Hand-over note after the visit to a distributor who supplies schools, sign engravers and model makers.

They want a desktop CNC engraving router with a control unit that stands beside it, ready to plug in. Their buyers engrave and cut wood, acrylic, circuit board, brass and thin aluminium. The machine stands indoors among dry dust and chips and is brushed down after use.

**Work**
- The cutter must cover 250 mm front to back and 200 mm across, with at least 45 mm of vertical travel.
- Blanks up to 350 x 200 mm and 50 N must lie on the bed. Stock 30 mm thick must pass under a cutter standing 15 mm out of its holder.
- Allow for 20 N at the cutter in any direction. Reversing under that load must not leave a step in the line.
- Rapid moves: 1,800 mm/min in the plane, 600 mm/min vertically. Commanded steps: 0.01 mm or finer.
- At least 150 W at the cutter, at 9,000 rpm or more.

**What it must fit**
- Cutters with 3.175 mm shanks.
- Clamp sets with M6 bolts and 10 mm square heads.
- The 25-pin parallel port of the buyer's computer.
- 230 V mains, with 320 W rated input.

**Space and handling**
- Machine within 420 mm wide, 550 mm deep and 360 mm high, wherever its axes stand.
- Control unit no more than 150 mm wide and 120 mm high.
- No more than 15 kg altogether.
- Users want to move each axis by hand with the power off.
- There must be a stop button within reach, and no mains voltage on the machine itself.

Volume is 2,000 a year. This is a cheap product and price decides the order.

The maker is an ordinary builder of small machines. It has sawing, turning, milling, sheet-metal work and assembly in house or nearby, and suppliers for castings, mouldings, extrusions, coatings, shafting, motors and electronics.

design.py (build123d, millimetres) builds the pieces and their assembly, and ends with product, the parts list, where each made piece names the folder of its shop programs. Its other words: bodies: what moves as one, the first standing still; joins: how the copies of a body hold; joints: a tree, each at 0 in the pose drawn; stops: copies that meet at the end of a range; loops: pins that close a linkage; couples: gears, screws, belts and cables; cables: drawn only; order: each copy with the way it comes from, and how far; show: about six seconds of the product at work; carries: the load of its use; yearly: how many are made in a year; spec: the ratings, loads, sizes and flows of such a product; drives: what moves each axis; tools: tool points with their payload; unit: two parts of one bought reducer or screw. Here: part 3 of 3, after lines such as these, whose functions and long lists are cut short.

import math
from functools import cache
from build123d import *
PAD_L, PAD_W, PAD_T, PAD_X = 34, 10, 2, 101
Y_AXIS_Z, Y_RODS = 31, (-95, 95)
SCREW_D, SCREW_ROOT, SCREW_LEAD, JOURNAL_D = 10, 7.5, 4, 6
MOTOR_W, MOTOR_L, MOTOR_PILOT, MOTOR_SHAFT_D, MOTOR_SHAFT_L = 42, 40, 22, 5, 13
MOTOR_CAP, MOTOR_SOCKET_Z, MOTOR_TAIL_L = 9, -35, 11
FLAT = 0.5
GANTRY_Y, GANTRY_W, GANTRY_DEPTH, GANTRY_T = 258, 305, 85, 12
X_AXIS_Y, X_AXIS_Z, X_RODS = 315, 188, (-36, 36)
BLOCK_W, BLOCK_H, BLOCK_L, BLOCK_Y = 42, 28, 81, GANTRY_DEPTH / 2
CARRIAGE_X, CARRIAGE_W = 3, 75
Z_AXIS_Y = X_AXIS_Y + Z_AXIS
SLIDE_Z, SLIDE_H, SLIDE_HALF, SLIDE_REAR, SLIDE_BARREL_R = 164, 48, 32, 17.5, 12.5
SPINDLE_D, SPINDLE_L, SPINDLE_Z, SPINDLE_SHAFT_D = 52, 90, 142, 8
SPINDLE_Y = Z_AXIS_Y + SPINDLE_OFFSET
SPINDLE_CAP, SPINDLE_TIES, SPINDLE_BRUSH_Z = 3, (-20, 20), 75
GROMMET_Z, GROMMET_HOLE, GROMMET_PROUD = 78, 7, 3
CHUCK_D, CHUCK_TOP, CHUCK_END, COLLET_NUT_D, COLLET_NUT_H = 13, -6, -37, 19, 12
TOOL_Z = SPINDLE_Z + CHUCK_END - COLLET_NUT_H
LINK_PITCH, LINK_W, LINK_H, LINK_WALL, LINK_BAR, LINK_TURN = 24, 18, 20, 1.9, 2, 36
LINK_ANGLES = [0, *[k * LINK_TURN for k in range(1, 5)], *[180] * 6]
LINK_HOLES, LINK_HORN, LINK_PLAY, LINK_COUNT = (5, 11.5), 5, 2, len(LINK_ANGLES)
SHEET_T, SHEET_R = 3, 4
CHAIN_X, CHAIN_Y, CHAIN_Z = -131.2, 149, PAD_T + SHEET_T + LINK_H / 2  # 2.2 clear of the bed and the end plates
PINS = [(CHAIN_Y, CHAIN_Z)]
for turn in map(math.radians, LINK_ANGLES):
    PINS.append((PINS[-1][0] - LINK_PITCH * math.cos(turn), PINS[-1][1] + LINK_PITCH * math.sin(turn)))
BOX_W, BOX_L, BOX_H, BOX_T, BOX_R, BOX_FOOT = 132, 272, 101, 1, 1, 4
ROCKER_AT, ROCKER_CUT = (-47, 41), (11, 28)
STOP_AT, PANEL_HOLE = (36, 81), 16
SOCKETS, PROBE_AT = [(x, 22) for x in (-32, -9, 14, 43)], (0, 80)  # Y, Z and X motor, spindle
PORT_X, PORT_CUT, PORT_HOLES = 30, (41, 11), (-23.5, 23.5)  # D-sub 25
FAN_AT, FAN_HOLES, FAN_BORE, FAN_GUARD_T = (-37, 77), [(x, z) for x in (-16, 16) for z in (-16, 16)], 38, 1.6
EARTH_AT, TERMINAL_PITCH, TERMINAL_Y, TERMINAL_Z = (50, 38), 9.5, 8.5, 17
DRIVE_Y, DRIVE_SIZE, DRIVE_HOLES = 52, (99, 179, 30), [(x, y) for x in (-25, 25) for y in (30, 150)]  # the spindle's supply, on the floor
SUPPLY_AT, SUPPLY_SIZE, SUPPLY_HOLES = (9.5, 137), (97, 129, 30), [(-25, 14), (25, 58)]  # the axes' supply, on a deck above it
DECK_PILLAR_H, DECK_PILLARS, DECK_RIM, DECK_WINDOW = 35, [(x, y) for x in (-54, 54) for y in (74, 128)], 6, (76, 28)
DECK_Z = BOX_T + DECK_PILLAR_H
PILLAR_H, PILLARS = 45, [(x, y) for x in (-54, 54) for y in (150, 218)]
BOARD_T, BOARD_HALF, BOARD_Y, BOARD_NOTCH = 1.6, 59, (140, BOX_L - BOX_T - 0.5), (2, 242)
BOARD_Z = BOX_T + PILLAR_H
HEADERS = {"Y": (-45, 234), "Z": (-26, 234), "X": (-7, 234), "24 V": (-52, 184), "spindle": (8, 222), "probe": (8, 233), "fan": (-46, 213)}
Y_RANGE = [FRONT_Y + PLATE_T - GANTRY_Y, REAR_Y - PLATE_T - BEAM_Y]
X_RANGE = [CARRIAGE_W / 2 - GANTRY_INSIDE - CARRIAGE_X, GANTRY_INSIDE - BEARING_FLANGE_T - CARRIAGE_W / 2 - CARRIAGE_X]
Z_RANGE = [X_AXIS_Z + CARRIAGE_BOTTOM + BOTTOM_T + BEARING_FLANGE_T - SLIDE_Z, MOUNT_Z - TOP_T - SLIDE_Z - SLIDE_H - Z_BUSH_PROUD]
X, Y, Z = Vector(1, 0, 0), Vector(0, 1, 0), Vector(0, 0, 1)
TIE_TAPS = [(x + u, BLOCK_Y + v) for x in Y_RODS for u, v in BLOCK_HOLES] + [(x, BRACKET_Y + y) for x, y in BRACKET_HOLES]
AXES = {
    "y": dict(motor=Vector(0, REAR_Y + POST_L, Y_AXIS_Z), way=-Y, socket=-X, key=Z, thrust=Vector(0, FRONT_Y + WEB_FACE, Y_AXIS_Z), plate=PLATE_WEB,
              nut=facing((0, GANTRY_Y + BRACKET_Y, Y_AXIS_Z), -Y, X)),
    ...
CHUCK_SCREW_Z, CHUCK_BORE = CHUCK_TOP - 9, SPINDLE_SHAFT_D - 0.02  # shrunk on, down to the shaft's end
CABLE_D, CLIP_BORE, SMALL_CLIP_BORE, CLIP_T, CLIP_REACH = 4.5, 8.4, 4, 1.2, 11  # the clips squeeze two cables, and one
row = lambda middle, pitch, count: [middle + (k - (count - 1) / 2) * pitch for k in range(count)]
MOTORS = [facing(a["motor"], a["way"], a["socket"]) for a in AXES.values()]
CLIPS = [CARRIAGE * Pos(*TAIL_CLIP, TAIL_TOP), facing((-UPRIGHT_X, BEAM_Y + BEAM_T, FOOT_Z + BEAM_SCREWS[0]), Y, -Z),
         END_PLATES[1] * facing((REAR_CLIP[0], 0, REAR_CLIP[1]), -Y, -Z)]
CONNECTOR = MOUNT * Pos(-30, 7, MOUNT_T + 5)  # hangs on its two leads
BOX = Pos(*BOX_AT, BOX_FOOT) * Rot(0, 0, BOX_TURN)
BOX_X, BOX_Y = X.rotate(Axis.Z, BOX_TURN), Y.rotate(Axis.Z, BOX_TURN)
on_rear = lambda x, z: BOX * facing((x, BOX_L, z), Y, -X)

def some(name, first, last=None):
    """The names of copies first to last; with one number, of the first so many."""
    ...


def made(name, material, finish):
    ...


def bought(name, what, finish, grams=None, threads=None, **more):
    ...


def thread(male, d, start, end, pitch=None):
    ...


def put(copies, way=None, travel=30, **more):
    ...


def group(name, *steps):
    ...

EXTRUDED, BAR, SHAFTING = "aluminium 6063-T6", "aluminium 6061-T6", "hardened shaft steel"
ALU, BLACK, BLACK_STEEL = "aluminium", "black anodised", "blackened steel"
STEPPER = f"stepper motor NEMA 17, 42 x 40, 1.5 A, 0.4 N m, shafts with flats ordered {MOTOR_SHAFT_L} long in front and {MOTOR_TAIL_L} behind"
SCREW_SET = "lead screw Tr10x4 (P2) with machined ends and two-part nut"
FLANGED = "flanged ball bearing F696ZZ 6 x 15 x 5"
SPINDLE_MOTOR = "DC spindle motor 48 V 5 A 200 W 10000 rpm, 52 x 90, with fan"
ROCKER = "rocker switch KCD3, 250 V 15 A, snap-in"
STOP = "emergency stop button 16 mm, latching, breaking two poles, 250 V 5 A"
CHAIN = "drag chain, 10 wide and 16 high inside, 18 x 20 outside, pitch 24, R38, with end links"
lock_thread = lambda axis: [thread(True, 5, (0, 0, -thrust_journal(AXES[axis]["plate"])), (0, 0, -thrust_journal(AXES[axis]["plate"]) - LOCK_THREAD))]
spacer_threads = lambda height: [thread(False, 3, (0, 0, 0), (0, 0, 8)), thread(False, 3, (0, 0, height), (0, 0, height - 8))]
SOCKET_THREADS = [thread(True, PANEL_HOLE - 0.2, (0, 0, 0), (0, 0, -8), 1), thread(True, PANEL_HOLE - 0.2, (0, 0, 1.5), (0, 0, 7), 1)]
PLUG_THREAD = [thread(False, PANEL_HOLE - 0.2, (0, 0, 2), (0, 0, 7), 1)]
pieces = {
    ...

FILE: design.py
    **bought("Stepper stator", STEPPER, "black paint", 150), **bought("Stepper rear cap", STEPPER, ALU, 30), **bought("Stepper rotor", STEPPER, "steel", 65),
    **bought("Stepper tie screw", STEPPER, BLACK_STEEL, 1.5, [thread(True, 3, (0, 0, -26), (0, 0, -32))]),
    **bought("Motor plug", "plug JST PH, 6 ways, 2 A", "black plastic", 1, material="PA6"),
    **bought("Y lead screw", SCREW_SET, BLACK_STEEL, 175, lock_thread("y")), **bought("X lead screw", SCREW_SET, BLACK_STEEL, 135, lock_thread("x")),
    **bought("Z lead screw", SCREW_SET, BLACK_STEEL, 55, lock_thread("z")),
    **bought("Lead nut", SCREW_SET, "brass", 20), **bought("Backlash nut", SCREW_SET, "brass", 6),
    **bought("Bearing outer ring", FLANGED, "steel", 3), **bought("Bearing inner ring", FLANGED, "steel", 1),
    **bought("Spindle case", SPINDLE_MOTOR, "chrome", 330), **bought("Spindle grommet", SPINDLE_MOTOR, "black rubber", 0.3),
    **bought("Spindle front cap", SPINDLE_MOTOR, ALU, 32, [thread(False, 3, (x, 0, 7), (x, 0, 0)) for x in SPINDLE_TIES]),
    **bought("Spindle rear cap", SPINDLE_MOTOR, "dark grey paint", 36), **bought("Spindle brush", SPINDLE_MOTOR, "dark grey plastic", 2),
    **bought("Spindle tie screw", SPINDLE_MOTOR, "zinc steel", 5, [thread(True, 3, (0, 0, -80), (0, 0, -88))]),
    **bought("Spindle outer ring", SPINDLE_MOTOR, "steel", 9), **bought("Spindle inner ring", SPINDLE_MOTOR, "steel", 3),
    **bought("Spindle armature", SPINDLE_MOTOR, "steel", 220), **bought("Spindle winding", SPINDLE_MOTOR, "copper", 60), **bought("Spindle fan", SPINDLE_MOTOR, "black plastic", 14),
    **bought("Collet chuck", "collet chuck ER11, to shrink on a shaft of 8", "steel", 24,
             [thread(True, 14, (0, 0, CHUCK_END), (0, 0, CHUCK_END - 8), 0.75),
              *[thread(False, 4, (side * CHUCK_D / 2, 0, CHUCK_SCREW_Z), (side * (SPINDLE_SHAFT_D / 2 - FLAT), 0, CHUCK_SCREW_Z)) for side in (-1, 1)]]),
    **bought("Collet", "collet ER11, 3.175", "steel", 7),
    **bought("Collet nut", "collet nut ER11-A, M14 x 0.75", BLACK_STEEL, 12, [thread(False, 14, (0, 0, CHUCK_END), (0, 0, CHUCK_END - 9), 0.75)]),
    **bought("Chain fixed end", CHAIN, "black plastic", 2, material="PA6"), **bought("Chain link", CHAIN, "black plastic", 3, material="PA6"),
    **bought("Chain moving end", CHAIN, "black plastic", 2, material="PA6"),
    **bought("Cable clip", "nylon P-clip 8.4", "white plastic", 1, material="PA6"), **bought("Small clip", "nylon P-clip 4", "white plastic", 1, material="PA6"),
    **bought("Cable tie", "cable tie 2.5 x 100", "black plastic", 0.3, material="PA6", flexible=True),
    **bought("Spindle connector", "locking connector, 2 ways, 6.2 pitch, 10 A", "white plastic", 4, material="PA6"),
    **made("Box tray", "steel DC01", "#2b2a30 paint"), **made("Box cover", "steel DC01", "#2b2a30 paint"),
    **made("Driver board", "FR4", "green plastic"), **made("Heat sink", EXTRUDED, BLACK), **made("Supply deck", "aluminium 5052-H32", ALU),
    **bought("Box foot", "FOOT 12x4", "black rubber"),
    **bought("Switch housing", ROCKER, "black plastic", 6, material="PA6"), **bought("Switch rocker", ROCKER, "#c01820 plastic", 2, material="PC"),
    **bought("Stop body", STOP, "black plastic", 10, [thread(True, PANEL_HOLE - 0.2, (0, 0, 0), (0, 0, -12), 1)], material="PA6"),
    **bought("Stop button", STOP, "#e8281e plastic", 5, material="PC"),
    # Motors, spindle and probe differ in their number of ways, so that no plug fits another kind's socket.
    **bought("Round socket", "panel socket GX16, 4 ways, keyed, 5 A", "nickel", 8, SOCKET_THREADS),
    **bought("Spindle socket", "panel socket GX16, 5 ways, keyed, 5 A a way, 10 A on paired ways", "nickel", 8, SOCKET_THREADS),
    **bought("Probe socket", "panel socket GX16, 2 ways, keyed", "nickel", 8, SOCKET_THREADS[:1]),
    **bought("Round plug", "cable plug GX16 with cord grip, 4 ways, keyed, 5 A", "nickel", 14, PLUG_THREAD),
    **bought("Spindle plug", "cable plug GX16 with cord grip, 5 ways, keyed, 5 A a way, 10 A on paired ways", "nickel", 14, PLUG_THREAD),
    **bought("Panel nut", "panel nut for 16 mm fittings", "nickel", 2, [thread(False, PANEL_HOLE - 0.2, (0, 0, 0), (0, 0, 3), 1)]),
    **bought("Mains inlet", "mains inlet IEC C14 with fuse T 3.15 A, 250 V", "black plastic", 14, material="PA6"),
    **bought("Box fan", "fan 40 x 40 x 10, 24 V 1.5 W", "black plastic", 14, material="PBT-GF30"),
    **bought("Fan guard", "wire finger guard, 40 mm", "chrome", 4),
    **bought("Earth lug", "ring terminal M4", "brass", 1),
    **bought("Power supply", "switching supply 230 V to 24 V 5 A 120 W, safety-isolating, 129 x 97 x 30", ALU, 340, [thread(False, 3, (x, y, 0), (x, y, 6)) for x, y in SUPPLY_HOLES]),
    **bought("Spindle supply", "switching supply 230 V to 48 V 6.7 A 320 W, safety-isolating, remote on, soft start, current limit 9 A, off after 3 s at the limit, 179 x 99 x 30", ALU, 650,
             [thread(False, 3, (x, y, 0), (x, y, 6)) for x, y in DRIVE_HOLES]),
    **bought("Board pillar", "hexagon spacer M3 x 45, female", "brass", 7, spacer_threads(PILLAR_H)),
    **bought("Deck pillar", "hexagon spacer M3 x 35, female", "brass", 5, spacer_threads(DECK_PILLAR_H)),
    **bought("Driver chip", "stepper driver TB6560AHQ, 34 V 3 A, HZIP25", "black plastic", 10),
    **bought("Port socket", "D-sub 25 socket, right-angled", "nickel", 14, [thread(False, 3, (x, 0, 0), (x, 0, -6)) for x in PORT_HOLES]),
    **bought("Jack screw", "D-sub jack screw, M3 stud", "nickel", 1, [thread(True, 3, (0, 0, 0), (0, 0, -6))]),
    **{name: {"bought": size, "finish": BLACK_STEEL} for name, size in {
        "Bed screw": "ISO4762 M4x8", "Rod screw": "ISO4762 M6x20", "Y motor screw": "ISO4762 M3x30", "X motor screw": "ISO4762 M3x16", "Z motor screw": "ISO4762 M3x10",
        "Shelf screw": "ISO7380 M3x8", "Bracket screw": "ISO7380 M3x8", "Chain screw": "ISO7380 M3x5", "Block screw": "ISO4762 M4x35", "Foot screw": "ISO4762 M5x22",
        "Beam top screw": "ISO4762 M5x12", "Beam screw": "ISO4762 M4x10", "Tail clip screw": "ISO7380 M4x8", "Rear clip screw": "ISO7380 M4x10", "Beam clip screw": "ISO4762 M4x12",
        "Z rod screw": "ISO4762 M4x12", "Motor plate screw": "ISO4762 M4x12", "Pinch screw": "ISO4762 M4x16", "Nut screw": "ISO4762 M4x12",
        "Coupling screw": "ISO4026 M3x4", "Knob screw": "ISO4026 M4x10", "Chuck screw": "ISO4026 M4x3", "Cover screw": "ISO7380 M3x5", "Dowel": "ISO2338 4x20"}.items()},
    **{name: {"bought": size, "finish": "zinc steel"} for name, size in {
        "Rod washer": "ISO7089 M6", "Lock washer": "ISO7089 M5", "Lock nut": "ISO7040 M5", "Inlet screw": "ISO7380 M3x10", "Fan screw": "ISO7380 M3x20",
        "Small nut": "ISO10511 M3", "Deck screw": "ISO10642 M3x8", "Supply screw": "ISO7380 M3x6",
        "Earth screw": "ISO7380 M4x8", "Earth nut": "ISO10511 M4", "Floor screw": "ISO7380 M3x6", "Board screw": "ISO7380 M3x6",
        "Sink screw": "ISO7380 M3x6", "Chip screw": "ISO7380 M3x10", "Clinch nut": "CLINCH M3", "Shelf washer": "ISO7089 M3", "Clip washer": "ISO7089 M4"}.items()},
}

# Copies of the drives: 1 is Y, 2 is X and 3 is Z
stator_of = lambda k: [f"Stepper front cap-{k}", f"Stepper stator-{k}", f"Stepper rear cap-{k}", *some("Stepper tie screw", 4 * k - 3, 4 * k)]
stepper_of = lambda k: [*stator_of(k), f"Stepper rotor-{k}"]
nut_of = lambda k: [f"Lead nut-{k}", f"Backlash nut-{k}", f"Nut spring-{k}", *some("Nut screw", 2 * k - 1, 2 * k)]
bearing = lambda k: [f"Bearing outer ring-{k}", f"Bearing inner ring-{k}"]
shaft_of = lambda k: [f"{'YXZ'[k - 1]} lead screw-1", f"Stepper rotor-{k}", f"Coupling-{k}", *some("Coupling screw", 2 * k - 1, 2 * k), f"Knob-{k}", f"Knob screw-{k}",
                      *some("Bearing inner ring", 2 * k - 1, 2 * k), *some("Disc spring", 2 * k - 1, 2 * k), f"Lock washer-{k}", f"Lock nut-{k}"]
SPINDLE_FIXED = ["Spindle case-1", "Spindle grommet-1", "Spindle front cap-1", "Spindle rear cap-1", *some("Spindle tie screw", 2), *some("Spindle brush", 2), *some("Spindle outer ring", 2)]
SPINDLE_TURNING = ["Spindle armature-1", "Spindle winding-1", "Spindle fan-1", *some("Spindle inner ring", 2)]

bodies = {
    "base": ["Front plate-1"],
    "gantry": ["Tie plate-1", *some("Dowel", 8), *some("Y block", 2), *some("Ball bushing", 4), *some("Circlip", 4), *some("Y spacer", 2),
               "Nut bracket-1", *some("Block screw", len(TIE_TAPS)), *nut_of(1),
               "Left upright-1", "Right upright-1", *some("Foot screw", 6), *some("X rod", 2), *some("Rod washer", 5, 8), *some("Rod screw", 5, 8),
               *stator_of(2), "Motor plug-2", *some("X motor screw", 4), *some("Bearing outer ring", 3, 4), "Back beam-1", *some("Beam top screw", 2), *some("Beam screw", 3),
               "Cable clip-2", "Clip washer-2", "Beam clip screw-1", "Chain bracket-1", *some("Bracket screw", 2), "Chain moving end-1", *some("Chain screw", 3, 4)],
    "carriage": ["Carriage-1", *some("X ball bushing", 4), *nut_of(2),
                 *some("Z rod", 2), *some("Z rod screw", 2), "Motor plate-1", *some("Motor plate screw", 4),
                 *stator_of(3), "Motor plug-3", *some("Z motor screw", 4), *some("Bearing outer ring", 5, 6), "Cable clip-1", "Clip washer-1", "Tail clip screw-1", "Spindle connector-1"],
    "slide": ["Slide-1", *some("Long ball bushing", 2), *nut_of(3), *some("Pinch screw", 2), *SPINDLE_FIXED],
    "spindle": [*SPINDLE_TURNING, "Collet chuck-1", *some("Chuck screw", 2), "Collet-1", "Collet nut-1"],
    "y screw": shaft_of(1), "x screw": shaft_of(2), "z screw": shaft_of(3),
    **{f"link {k}": [f"Chain link-{k}"] for k in range(1, LINK_COUNT + 1)},
}

link_bends = [b - a for a, b in zip([0, *LINK_ANGLES], LINK_ANGLES)]

joints = [
    {"name": "y", "type": "slide", "on": "base", "moves": "gantry", "at": [0, GANTRY_Y + GANTRY_DEPTH / 2, Y_AXIS_Z], "axis": [0, 1, 0], "range": Y_RANGE},
    {"name": "x", "type": "slide", "on": "gantry", "moves": "carriage", "at": [CARRIAGE_X, X_AXIS_Y, X_AXIS_Z], "axis": [1, 0, 0], "range": X_RANGE},
    {"name": "z", "type": "slide", "on": "carriage", "moves": "slide", "at": [CARRIAGE_X, Z_AXIS_Y, SLIDE_Z + SLIDE_H / 2], "axis": [0, 0, 1], "range": Z_RANGE},
    {"name": "spindle", "type": "hinge", "on": "slide", "moves": "spindle", "at": [CARRIAGE_X, SPINDLE_Y, SPINDLE_Z], "axis": [0, 0, -1]},
    *[{"name": f"{axis} screw", "type": "hinge", "on": on, "moves": f"{axis} screw", "at": list(AXES[axis]["thrust"]), "axis": list(way)}
      for axis, on, way in (("y", "base", Y), ("x", "gantry", X), ("z", "carriage", Z))],
    *[{"name": f"link {k + 1}", "type": "hinge", "on": f"link {k}" if k else "base", "moves": f"link {k + 1}", "at": [CHAIN_X, *PINS[k]], "axis": [-1, 0, 0],
       "range": [-bend - LINK_PLAY * bool(k), LINK_TURN - bend + LINK_PLAY], "limp": True} for k, bend in enumerate(link_bends)],
]


def nut_steps(k, out):
    """The loose half goes down to the floor of its bore, and the flange's screws draw the spring together on it."""
    return [put(f"Backlash nut-{k}", out, 40), put(f"Nut spring-{k}", out, 40), put(f"Lead nut-{k}", out, 40), put(some("Nut screw", 2 * k - 1, 2 * k), out)]


def bushing_steps(near, far, spacer, out, travel):
    """The far circlip is the stop for all that follows."""
    return [put(f"Circlip-{far}", -out, 10), *[put(part, out, travel) for part in (f"Ball bushing-{far}", spacer, f"Ball bushing-{near}")], put(f"Circlip-{near}", out, 10)]


def knob_steps(k, axis):
    return [put(f"Knob-{k}", -AXES[axis]["way"]), put(f"Knob screw-{k}", AXES[axis]["key"]), put(f"Motor plug-{k}", AXES[axis]["socket"], 12)]


def rod_screws(first, out):
    return [put(some("Rod washer", first, first + 1), out), put(some("Rod screw", first, first + 1), out)]


def lock(k, out):
    return [put(part, out) for part in (*some("Disc spring", 2 * k - 1, 2 * k), f"Lock washer-{k}", f"Lock nut-{k}")]


order = [
    put("Tie plate-1"), put(some("Dowel", 6), -Z),
    group("left block", put("Y block-1"), *bushing_steps(1, 2, "Y spacer-1", -Y, BLOCK_L)), put("@left block", -Z), put(some("Block screw", 4), -Z, 40),
    group("y nut", put("Nut bracket-1"), *nut_steps(1, -Y)), put("@y nut", -Z), put(some("Block screw", 9, 10), -Z, 40),
    group("right side", put("Right upright-1"), put(bearing(3), -X), put(bearing(4), X)), put("@right side", Z),
    put(some("Foot screw", 4, 6), -Z),
    put(some("X rod", 2), -X), *rod_screws(5, X),
    put("X lead screw-1", -X), *lock(2, X),
    group("z unit",
          put("Carriage-1"), put(some("X ball bushing", 2), -X, 40), put(some("X ball bushing", 3, 4), X, 40), *nut_steps(2, -X),
          put(bearing(5), Z, 10), put(bearing(6), -Z),
          group("slide", put("Slide-1"), put(some("Long ball bushing", 2), Z, 55), *nut_steps(3, Z)), put("@slide", -Y, 60),
          put(some("Z rod", 2), Z, 130), put(some("Z rod screw", 2), -Z),
          group("z shaft", put("Z lead screw-1"), put("Coupling-3", Z), put("Coupling screw-6", Y)), put("@z shaft", Z, 140), *lock(3, -Z),
          group("z motor", put("Motor plate-1"), put(stepper_of(3), Z), put(some("Z motor screw", 4), -Z), *knob_steps(3, "z")), put("@z motor", Z),
          put(some("Motor plate screw", 4), Z), put("Coupling screw-5", Y),
          put("Cable clip-1", Z), put("Clip washer-1", Z), put("Tail clip screw-1", Z)),
    put("@z unit", -X, 200),
    group("left side",
          put("Left upright-1"),
          group("x motor", put(stepper_of(2)), put("Coupling-2", X), put("Coupling screw-3", -Y), *knob_steps(2, "x")), put("@x motor", -X, 40),
          put(some("X motor screw", 4), X), put("Chain bracket-1", X), put(some("Bracket screw", 2), X)),
    put("@left side", -X, 40),
    put(some("Dowel", 7, 8), -Z), put(some("Foot screw", 3), -Z), *rod_screws(7, -X), put("Coupling screw-4", -Y),
    put("Back beam-1", Y, 50), put(some("Beam top screw", 2), Z), put(some("Beam screw", 3), Y), put("Cable clip-2", Y), put("Clip washer-2", Y), put("Beam clip screw-1", Y),
    put("Y rod-1", -Y, 340), put("Y lead screw-1", -Y, 370),
    group("right block", put("Y block-2"), *bushing_steps(3, 4, "Y spacer-2", -Y, BLOCK_L), put("Y rod-2", -Y, 340)), put("@right block", -Z),
    group("front", put("Front plate-1"), put(bearing(1), Y), put(bearing(2), -Y), put(some("Rubber pad", 2), -Z)), put("@front", -Y),
    *rod_screws(1, -Y), *lock(1, -Y),
    group("rear",
          put("Rear plate-1"), put("Coupling guard-1", Y), put(some("Rubber pad", 3, 4), -Z), put(some("Y motor screw", 4), -Y, 45), put(some("Motor post", 4), Y),
          put("Small clip-1", Y), put("Clip washer-3", Y), put("Rear clip screw-1", Y),
          group("y motor", put(stepper_of(1)), put("Coupling-1", -Y), put("Coupling screw-1", Z), *knob_steps(1, "y")), put("@y motor", Y)),
    put("@rear", Y, 40),
    *rod_screws(3, Y), put("Coupling screw-2", Z), put(some("Block screw", 5, 8), -Z, 40),
    put("Chain shelf-1", -X, 50), put(some("Shelf screw", 2), Y, 10), put(some("Shelf washer", 2), Z, 10), put(some("Shelf screw", 3, 4), -Y, 10),
    put("Chain fixed end-1", Z, 25), put(some("Chain screw", 2), Z, 20), put("Chain moving end-1", Z), put(some("Chain screw", 3, 4), Z),
    *[put(link, in_place="opened") for link in some("Chain link", LINK_COUNT)],  # each link's cheeks spring over its neighbour's pins
    put("Cable tie-1", in_place="tied"),  # through two holes of the shelf, and drawn tight on the cables
    put("Bed section-1", -Y, 400), put("Bed section-2", -Y, 400), put(some("Bed screw", 12), Z, 15),
    group("spindle motor", put([*SPINDLE_FIXED, *SPINDLE_TURNING]), put("Collet chuck-1", -Z), put("Chuck screw-1", -Y), put("Chuck screw-2", Y),
          put("Collet-1", -Z), put("Collet nut-1", -Z)),
    put("@spindle motor", Z, 125), put(some("Pinch screw", 2), -Y), put("Spindle connector-1", Z),
    group("control box",
          put("Box tray-1"), put(some("Clinch nut", 5), BOX_X, 10), put(some("Clinch nut", 6, 10), -BOX_X, 10),  # pressed in before the tray is coated
          put(some("Box foot", 4), -Z),
          put(["Switch housing-1", "Switch rocker-1"], -BOX_Y),
          put([*some("Round socket", 3), "Spindle socket-1", "Probe socket-1"], BOX_Y), put(some("Panel nut", 5), -BOX_Y, 15),
          put("Mains inlet-1", BOX_Y), put(some("Inlet screw", 2), BOX_Y), put(some("Small nut", 2), -BOX_Y, 10),
          put("Box fan-1", -BOX_Y), put("Fan guard-1", BOX_Y), put(some("Fan screw", 4), BOX_Y), put(some("Small nut", 3, 6), -BOX_Y, 10),
          put("Earth screw-1", -Z), put("Earth lug-1", Z, 12), put("Earth nut-1", Z, 12),
          put("Spindle supply-1", Z, 100), put(some("Floor screw", 4), -Z), put(some("Board pillar", 4), Z, 100), put(some("Floor screw", 9, 12), -Z),
          group("board",
                group("sink", put("Heat sink-1"), put(some("Driver chip", 3), BOX_Y), put(some("Chip screw", 6), BOX_Y)),
                put("Driver board-1"), put("@sink", Z), put(some("Sink screw", 2), -Z), put("Port socket-1", Z)),
          put("@board", path=[list(BOX_Y * -7), list(Z * 3), list(BOX_Y * -19), list(Z * 12), list(BOX_Y * -10), list(Z * 50)]), put(some("Board screw", 4), Z), put(some("Jack screw", 2), BOX_Y),
          group("deck", put("Supply deck-1"), put(some("Deck pillar", 4), -Z), put(some("Deck screw", 4), Z), put("Power supply-1", Z), put(some("Supply screw", 2), -Z)),
          put("@deck", Z, 100), put(some("Floor screw", 5, 8), -Z), put(["Stop body-1", "Stop button-1"], -BOX_Y, 40), put("Panel nut-6", BOX_Y, 40),
          put("Box cover-1", Z, 105), put(some("Cover screw", 5), -BOX_X, 10), put(some("Cover screw", 6, 10), BOX_X, 10)),
    put("@control box", -X, 100),
    put([*some("Round plug", 3), "Spindle plug-1"], BOX_Y, 15),
]

joins = [
    *[[f"Rubber pad-{k}", "Front plate-1" if k < 3 else "Rear plate-1", "glue"] for k in range(1, 5)],
    *[[f"Circlip-{k}", seat, "snap"] for k, seat in enumerate(["Y block-1"] * 2 + ["Y block-2"] * 2, 1)],
    *[[bushing, "Carriage-1", "glue"] for bushing in some("X ball bushing", 4)],  # retaining compound
    *[[bushing, "Slide-1", "glue"] for bushing in some("Long ball bushing", 2)],  # retaining compound; the shoulder takes the blow at the upper stop
    *[[pin, "Tie plate-1", "press"] for pin in some("Dowel", 8)],
    *[[f"Bearing outer ring-{k}", seat, "press"] for k, seat in enumerate(["Front plate-1"] * 2 + ["Right upright-1"] * 2 + ["Carriage-1"] * 2, 1)],
    ["Coupling guard-1", "Rear plate-1", "press"],
    ["Collet chuck-1", "Spindle armature-1", "press"],
    *[[f"Motor plug-{k}", f"Stepper rear cap-{k}", "press"] for k in (1, 2, 3)],  # held by its friction lock, and pulled by hand
    ["Cable tie-1", "Chain shelf-1", "tie"],
    *[[nut, "Box tray-1", "press"] for nut in some("Clinch nut", 10)],
    ["Spindle case-1", "Slide-1", "clamp"],
    *[[f"Box foot-{k}", "Box tray-1", "glue"] for k in range(1, 5)],
    ["Switch housing-1", "Box tray-1", "snap"],
    *[[part, "Driver board-1", "solder"] for part in (*some("Driver chip", 3), "Port socket-1")],
]


def way_through(body, radius, *corners, place=Location()):
    """Cable points along straight runs from corner to corner, with round bends."""
    spots = [(place * Pos(*corner)).position for corner in corners]
    ways = [(b - a).normalized() for a, b in zip(spots, spots[1:])]
    points = [(spots[0], ways[0])]
    for spot, into, out in zip(spots[1:], ways, ways[1:]):
        reach = radius * math.tan(math.radians(into.get_angle(out)) / 2)
        points += [(spot - into * reach, into), (spot + out * reach, out)]
    points.append((spots[-1], ways[-1]))
    apart = [p for k, p in enumerate(points) if not k or (p[0] - points[k - 1][0]).length > 0.5]
    return [[body, list(spot), list(way)] for spot, way in apart]


def cable(d, finish, *runs):
    return {"d": d, "finish": finish, "through": [point for run in runs for point in run]}


def wire(d, colour, *corners):
    return cable(d, f"{colour} plastic", way_through("base", 3.4 * d, *corners, place=BOX))


CABLE_R, GREY_SHEATH = 16, "#9a9ca0 plastic"
LANE, STACK = CABLE_D + 0.2, 2.1
WRAP_D, WRAP_R, WRAP_X, WRAP_KNEE = 11, 20, -171, 118


def in_chain(lane, y, z, turn):
    """Lanes 1 and -1 lie side by side on the outside of the loop, and lane 0 on them."""
    return Vector(CHAIN_X + lane * LANE / 2, y, z) + Z.rotate(Axis.X, -turn) * (-STACK if lane else STACK)


def down_the_chain(lane):
    """From the moving end through each link to the fixed end."""
    point = lambda body, y, z, turn: [body, list(in_chain(lane, y, z, turn)), list(Y.rotate(Axis.X, -turn))]
    middles = [point(f"link {k + 1}", (a[0] + b[0]) / 2, (a[1] + b[1]) / 2, turn) for k, (a, b, turn) in enumerate(zip(PINS, PINS[1:], LINK_ANGLES))]
    return [point("gantry", PINS[-1][0] + LINK_PITCH / 2, PINS[-1][1], 180), *reversed(middles), point("base", CHAIN_Y + LINK_PITCH / 2, CHAIN_Z, 0)]


def into_plug(socket, reach):
    """The last two corners before a round plug."""
    return [tuple((on_rear(*SOCKETS[socket]) * Pos(0, 0, z)).position) for z in (35 + reach, 35)]


def along_the_shelf(lane, socket, reach):
    x, lying, late = CHAIN_X + lane * LANE, PAD_T + SHEET_T + CABLE_D / 2, 0 if lane else 18
    corners = into_plug(socket, reach)
    return way_through("base", CABLE_R, *[in_chain(lane, CHAIN_Y + y, CHAIN_Z, 0) for y in (30, 45 + late)], (x, CHAIN_Y + 85 + late, lying), (x, corners[0][1], lying), *corners)


def round_the_upright(dx, dy, end):
    """The corners from below the gantry's clip to the chain's moving end."""
    return [(WRAP_X + dx, BEAM_GRIP.Y + dy, WRAP_KNEE + 18), (WRAP_X + dx, BEAM_GRIP.Y + dy, WRAP_KNEE + dx / 2), (end.X, BEAM_GRIP.Y + 15 + dx + dy, end.Z + dx / 2), end]


def behind_the_beam(side):
    """From the carriage's clip in a free loop to the gantry's clip, and on to the chain."""
    off = side * CABLE_D / 2
    corners = round_the_upright(off, 0, in_chain(side, PINS[-1][0] + 30, PINS[-1][1], 180))
    return [*way_through("carriage", CABLE_R, TAIL + (off, 0, 0), TAIL + (off, 26, 0), TAIL + (off, 26, -22)),
            ["carriage", list(TAIL + (28 + 1.5 * off, 28, -85)), [0, 0, -1]],
            ["gantry", [-55, BEAM_GRIP.Y + 22, 126 - off], [-1, -0.1, 0]],
            *way_through("gantry", CABLE_R, BEAM_GRIP + (12, 0, -off), (WRAP_X + off, BEAM_GRIP.Y, BEAM_GRIP.Z - off), corners[0])[:-1], *way_through("gantry", WRAP_R, *corners)]


plug_end = lambda k: (MOTORS[k] * Pos(MOTOR_W / 2 + 9, 0, MOTOR_SOCKET_Z)).position
through_clip = lambda k, inside: (CLIPS[k] * Pos(-CLIP_REACH, 0, inside / 2 + CLIP_T)).position
TAIL, BEAM_GRIP, REAR_GRIP, Y_RUN = through_clip(0, CLIP_BORE), through_clip(1, CLIP_BORE), through_clip(2, SMALL_CLIP_BORE), into_plug(0, 58)[0][1]
X_SHEATH, X_SHEATH_WAY = plug_end(1) + (4, 9, -24), [0.3, 0.7, -1]
LEAD_SHEATH, LEAD_SHEATH_WAY = (CONNECTOR * Pos(-3, -14, 3)).position, [0.35, 1, 0.35]
LEAD_BOW, LEAD_BOW_WAY = [-54, 226, 256], [0, 0.2, 1]  # the spindle's lead bows out, and is still slack with the slide at its lower stop
header = lambda name, z=BOARD_Z + BOARD_T, dx=0, dy=0: (HEADERS[name][0] + dx, HEADERS[name][1] + dy, z)
rocker_tab = lambda k, y=26: (ROCKER_AT[0], y, ROCKER_AT[1] + 8 * k)
stop_tab = lambda i, j, y=37: (STOP_AT[0] + 3.5 * i, y, STOP_AT[1] + 3.5 * j)
spindle_pin = lambda k, y=BOX_L - 12: (SOCKETS[3][0] + 2 * k, y, SOCKETS[3][1] + 2 * k)
lug_end = lambda k, dy=0: (EARTH_AT[0] + k, EARTH_AT[1] - 14 - dy, BOX_T + 2)
upper = lambda name, z=DECK_Z + SHEET_T + TERMINAL_Z, dx=0, dy=0: (SUPPLY_AT[0] + TERMINAL_PITCH * (["+", "-", "PE", "N", "L"].index(name) - 2) + dx, SUPPLY_AT[1] - TERMINAL_Y + dy, z)
lower = lambda name, z=BOX_T + TERMINAL_Z, dx=0, dy=0: (TERMINAL_PITCH * (["+", "-", "on+", "on-", "PE", "N", "L"].index(name) - 3) + dx, DRIVE_Y + TERMINAL_Y + dy, z)
SLEEVE_X, SLEEVE_Z, SIDE_WAY, FRONT_WAY = 55, 92, 61.5, 46
sleeved = lambda dx, dz, end: [(SLEEVE_X + dx, y, SLEEVE_Z + dz) for y in (215, end)]

# Rails
#   230 V a.c., fuse T 3.15 A in the inlet: the rocker switch in the live core, the stop button in live and neutral, then both supplies (2.2 A at full load).
#   24 V 5 A: upper supply to the board and the fan; the board switches it on to its three drivers (1.5 A r.m.s. and 2.1 A peak a phase, of 3 A).
#   5 V 0.5 A: the board's regulator, for its logic and the drivers'.
#   48 V d.c. 6.7 A, smooth and regulated: lower supply to the spindle socket, on 1 mm2 cores and paired ways. It starts softly, holds a jammed spindle to 9 A, and gives up after 3 s.
# Loads and inputs
#   Y motor: driver U1, header Y, round socket 1, four-core cable on the bench.
#   Z motor: driver U2, header Z, round socket 2, four-core cable through the chain and the loop behind the beam.
#   X motor: driver U3, header X, round socket 3, four-core cable through the chain.
#   Spindle: spindle socket, two-core cable through the chain and the loop to the white connector, then its own lead. The spindle header turns its supply on.
#   Stop button: it cuts both supplies, and port pin 15 goes high. When power is back, drives and spindle stay off until pins 16 and 17 have gone low and high again.
#   Probe socket: probe header, optocoupler, port pin 13.  Fan: fan header; it blows in along the heat sink.
#   Earth: inlet to the tray's own screw, and on to both supplies and to the minus of each; the cover through its ten screws. Their seats are masked from the powder.
#   The machine itself sees only earthed extra-low voltage, 48 V d.c. at most. There are no brakes, encoders or limit switches.
cables = [
    cable(CABLE_D, "black rubber", way_through("base", CABLE_R, plug_end(0), plug_end(0) + (-22, 0, 0), REAR_GRIP + (26, 0, 0), REAR_GRIP + (-24, 0, 0), (REAR_GRIP.X - 24, Y_RUN, 3),
                                               *into_plug(0, 58))),
    cable(CABLE_D, "black rubber", way_through("carriage", CABLE_R - 2, plug_end(2), plug_end(2) + (0, 15, 0), TAIL + (CABLE_D / 2, -20, 0), TAIL + (CABLE_D / 2, -5, 0)),
          behind_the_beam(1), down_the_chain(1), along_the_shelf(1, 1, 42)),
    cable(CABLE_D, "black rubber", [["gantry", list(X_SHEATH), X_SHEATH_WAY]], way_through("gantry", WRAP_R, *round_the_upright(-1, -3, in_chain(0, PINS[-1][0] + 30, PINS[-1][1], 180)))[3:],
          down_the_chain(0), along_the_shelf(0, 2, 32)),
    *[cable(1.3, f"{colour} plastic", [["gantry", list(plug_end(1) + (0, 3 * k, 0)), [0, 0, -1]], ["gantry", list(X_SHEATH + (0, 0.8 * k, 0.5 * k)), X_SHEATH_WAY]])
      for colour, k in zip(("black", "green", "red", "blue"), row(0, 1, 4))],
    cable(CABLE_D, GREY_SHEATH, [["carriage", list((CONNECTOR * Pos(0, 28, 6)).position), [0, 1, -0.3]]], behind_the_beam(-1), down_the_chain(-1), along_the_shelf(-1, 3, 20)),
    cable(WRAP_D, "black plastic", way_through("gantry", WRAP_R, *round_the_upright(0, 0, Vector(CHAIN_X, PINS[-1][0] + 45, PINS[-1][1] + 1)))),  # spiral wrap on all three
    cable(CABLE_D, "dark grey rubber", [["slide", [CARRIAGE_X - SPINDLE_D / 2 - GROMMET_PROUD, SPINDLE_Y, SPINDLE_Z + GROMMET_Z], [-1, 0, 0]], ["slide", LEAD_BOW, LEAD_BOW_WAY],
                                        ["carriage", list(LEAD_SHEATH), LEAD_SHEATH_WAY]]),
    *[cable(2, f"{colour} plastic", [["carriage", list(LEAD_SHEATH + (k, 0, 0)), LEAD_SHEATH_WAY], ["carriage", list((CONNECTOR * Pos(2 * k, 0, 6)).position), [0, 1, 0]]])
      for colour, k in (("red", -1), ("black", 1))],
    # Earth: from the inlet to the tray's screw, and on to the supplies
    wire(2, "green", (38, 246, 86), (38, 234, 86), *sleeved(0, 1.3, 48), (SIDE_WAY, 36, 76), (SIDE_WAY, 36, 32), lug_end(1, 14)[:2] + (20,), lug_end(1, 14), lug_end(1)),
    wire(2, "green", lug_end(-1), lug_end(-1, 10), (7, 14, 30), lower("PE", 30, -2.5), lower("PE", dx=-2.5)),
    wire(2, "green", lower("PE", dy=4), lower("PE", 27, dy=4), lower("-", 27, dy=4), lower("-", dy=4)),
    wire(2, "green", upper("PE", dx=2.5, dy=3), upper("PE", 66, 2.5, 3), upper("-", 66, -2.5, 3), upper("-", dx=-2.5, dy=3)),
    # Mains: in a sleeve past the board, and on the right of the supplies
    wire(6, "white", (SLEEVE_X, 208, SLEEVE_Z), (SLEEVE_X, 85, SLEEVE_Z)),
    wire(2, "brown", (45, 246, 82), (45, 234, 82), *sleeved(1.1, -0.7, 60), rocker_tab(1, 60)[:2] + (SLEEVE_Z - 0.7,), rocker_tab(1, 60), rocker_tab(1)),
    wire(2, "brown", rocker_tab(-1), rocker_tab(-1, 38), (-56, 38, 77.5), (5, 52, 77.5), stop_tab(-1, -1, 52), stop_tab(-1, -1)),
    wire(2, "blue", (31, 246, 82), (31, 234, 82), *sleeved(-1.1, -0.7, 80), stop_tab(1, 1, 55), stop_tab(1, 1)),
    *[wire(2, colour, stop_tab(i, -i), stop_tab(i, -i, 60), upper(name, STOP_AT[1] - 3.5 * i, dy=-20), upper(name, STOP_AT[1] - 3.5 * i, dy=2), upper(name, dy=2))
      for colour, name, i in (("brown", "L", 1), ("blue", "N", -1))],
    *[wire(2, colour, upper(name, dy=-2), upper(name, 73, dy=-2), lower(name, 73, dy=dy), *[(SIDE_WAY, lower(name, dy=dy)[1], z) for z in (73, 30)], lower(name, 30, dy=dy), lower(name, dy=dy))
      for colour, name, dy in (("brown", "L", 3.5), ("blue", "N", 0), ("green", "PE", -3.5))],
    # 24 V and 48 V, on the left
    *[wire(2, colour, upper(name, dy=-2), upper(name, z, dy=-2), (-56, upper(name, dy=-2)[1], z), header("24 V", z, dy=dy), header("24 V", dy=dy))
      for colour, name, z, dy in (("red", "+", 76, -2), ("black", "-", 80, 2))],
    *[wire(2, colour, lower(name), lower(name, z), lower(name, z, dy=FRONT_WAY - lower(name)[1]), (1.5 - SIDE_WAY, FRONT_WAY, z), (1.5 - SIDE_WAY, 238, z), spindle_pin(k, 238), spindle_pin(k))
      for colour, name, z, k in (("red", "+", 25, -1), ("black", "-", 28, 1))],
    *[wire(1.6, "white", lower(name), lower(name, z), lower(name, z, dy=FRONT_WAY - lower(name)[1]), (-SIDE_WAY - 1, FRONT_WAY, z), (-SIDE_WAY - 1, 201 - k, z), (-SIDE_WAY - 1, 201 - k, 72 + k),
           header("spindle", 72 + k, k), header("spindle", dx=k)) for name, z, k in (("on+", 31, -1.25), ("on-", 33.5, 1.25))],
    # Motors, probe and fan
    *[wire(3, "grey", header(axis), header(axis, 62), (HEADERS[axis][0], 256, 62), (HEADERS[axis][0], 252, z + 16), (x, 246, z), (x, 260, z)) for axis, (x, z) in zip("YZX", SOCKETS)],
    *[wire(1.6, "white", (PROBE_AT[0] + 2 * k, 260, PROBE_AT[1]), header("probe", PROBE_AT[1], 1.25 * k), header("probe", dx=1.25 * k)) for k in (-1, 1)],
    *[wire(1.6, colour, (FAN_AT[0] - 17, 261, FAN_AT[1] + 10 - k), header("fan", FAN_AT[1] + 10 - k, dy=1.25 * k), header("fan", dy=1.25 * k)) for colour, k in (("red", -1), ("black", 1))],
]


def gantry_at(links):
    """The gantry's place, and the chain's bends, when so many more links lie on the shelf; two hinges of the loop follow by themselves."""
    lying = min(1 + int(links), 5)
    loop = [LINK_TURN * (lying - links + k) for k in range(5)]
    straight = LINK_COUNT - lying - len(loop)
    rise = sum(math.sin(math.radians(a)) for a in loop) - (PINS[-1][1] - CHAIN_Z) / LINK_PITCH
    angles = [0] * lying + loop + [180 + math.degrees(math.asin(rise / straight))] * straight
    y = CHAIN_Y - LINK_PITCH * sum(math.cos(math.radians(a)) for a in angles) - PINS[-1][0]
    return {"y": y, **{f"link {k + 1}": b - a - drawn for k, (a, b, drawn) in enumerate(zip([0, *angles], angles, link_bends)) if k not in (5, 6)}}


CIRCLE_STEPS = 32
circle = [{**gantry_at(min(k, CIRCLE_STEPS - k) / 4), "x": 90 * math.sin(2 * math.pi * k / CIRCLE_STEPS)} for k in range(1, CIRCLE_STEPS + 1)]
strokes = [({"z": 30}, 0.8), ({"z": -10}, 1), *[(move, 0.15) for move in circle], ({"z": 30}, 0.8), ({"z": 0}, 0.6)]
show = [{"move": {**move, "spindle": 720 * sum(s for _, s in strokes[:k + 1])}, "seconds": seconds, "steady": True} for k, (move, seconds) in enumerate(strokes)]

product = {
    "name": "Mini-2520T desktop CNC engraving router",
    "yearly": 2000,
    "pieces": pieces,
    "bodies": bodies,
    "joins": joins,
    "joints": joints,
    "loops": [{"between": [f"link {LINK_COUNT}", "gantry"], "at": [CHAIN_X, *PINS[-1]], "axis": [1, 0, 0]}],
    "couples": [{"follows": f"{axis} screw", "drive": axis, "ratio": ratio * 360 / SCREW_LEAD, "between": [f"{axis.upper()} lead screw-1", f"Lead nut-{k}"], "unit": True}
                for k, (axis, ratio) in enumerate((("y", -1), ("x", -1), ("z", -1)), 1)],
    "stops": [{"joint": "y", "at": Y_RANGE[0], "between": ["Tie plate-1", "Front plate-1"]}, {"joint": "y", "at": Y_RANGE[1], "between": ["Tie plate-1", "Rear plate-1"]},
              {"joint": "x", "at": X_RANGE[0], "between": ["Carriage-1", "Left upright-1"]}, {"joint": "x", "at": X_RANGE[1], "between": ["Carriage-1", "Bearing outer ring-3"]},
              {"joint": "z", "at": Z_RANGE[0], "between": ["Slide-1", "Bearing outer ring-5"]}, {"joint": "z", "at": Z_RANGE[1], "between": ["Long ball bushing-1", "Carriage-1"]}],
    # Thrust: 0.39 N m held or 0.27 running, less 0.06 for the nut's preload, x 2 pi x 0.46 / 4 mm, at a friction of 0.15
    # Spindle: 0.042 N m/A, 0.8 ohm and 0.5 A idle; on 48 V it takes 5 A at 0.19 N m and 10000 rpm, and 8.8 A at the peak
    "drives": [*[{"joint": axis, "by": [f"Stepper stator-{k}", f"Stepper rotor-{k}"], "rated": 150, "peak": 220, "speed": speed}
                 for k, (axis, speed) in enumerate((("y", 33), ("x", 33), ("z", 13)), 1)],
               {"joint": "spindle", "by": ["Spindle case-1", "Spindle armature-1"], "rated": 0.19, "peak": 0.35, "speed": 60000}],
    "tools": [{"on": "Collet nut-1", "at": [CARRIAGE_X, SPINDLE_Y, TOOL_Z], "payload_kg": 2}],
    "carries": [{"on": some("Bed section", 2), "newtons": 50}],
    "order": order,
    "cables": cables,
    "show": show,
    # The mass is an estimate: 10.5 kg for the machine and 3 kg for the box.
    "spec": {"grams": 13500, "volts": 230, "watts": 320},
}
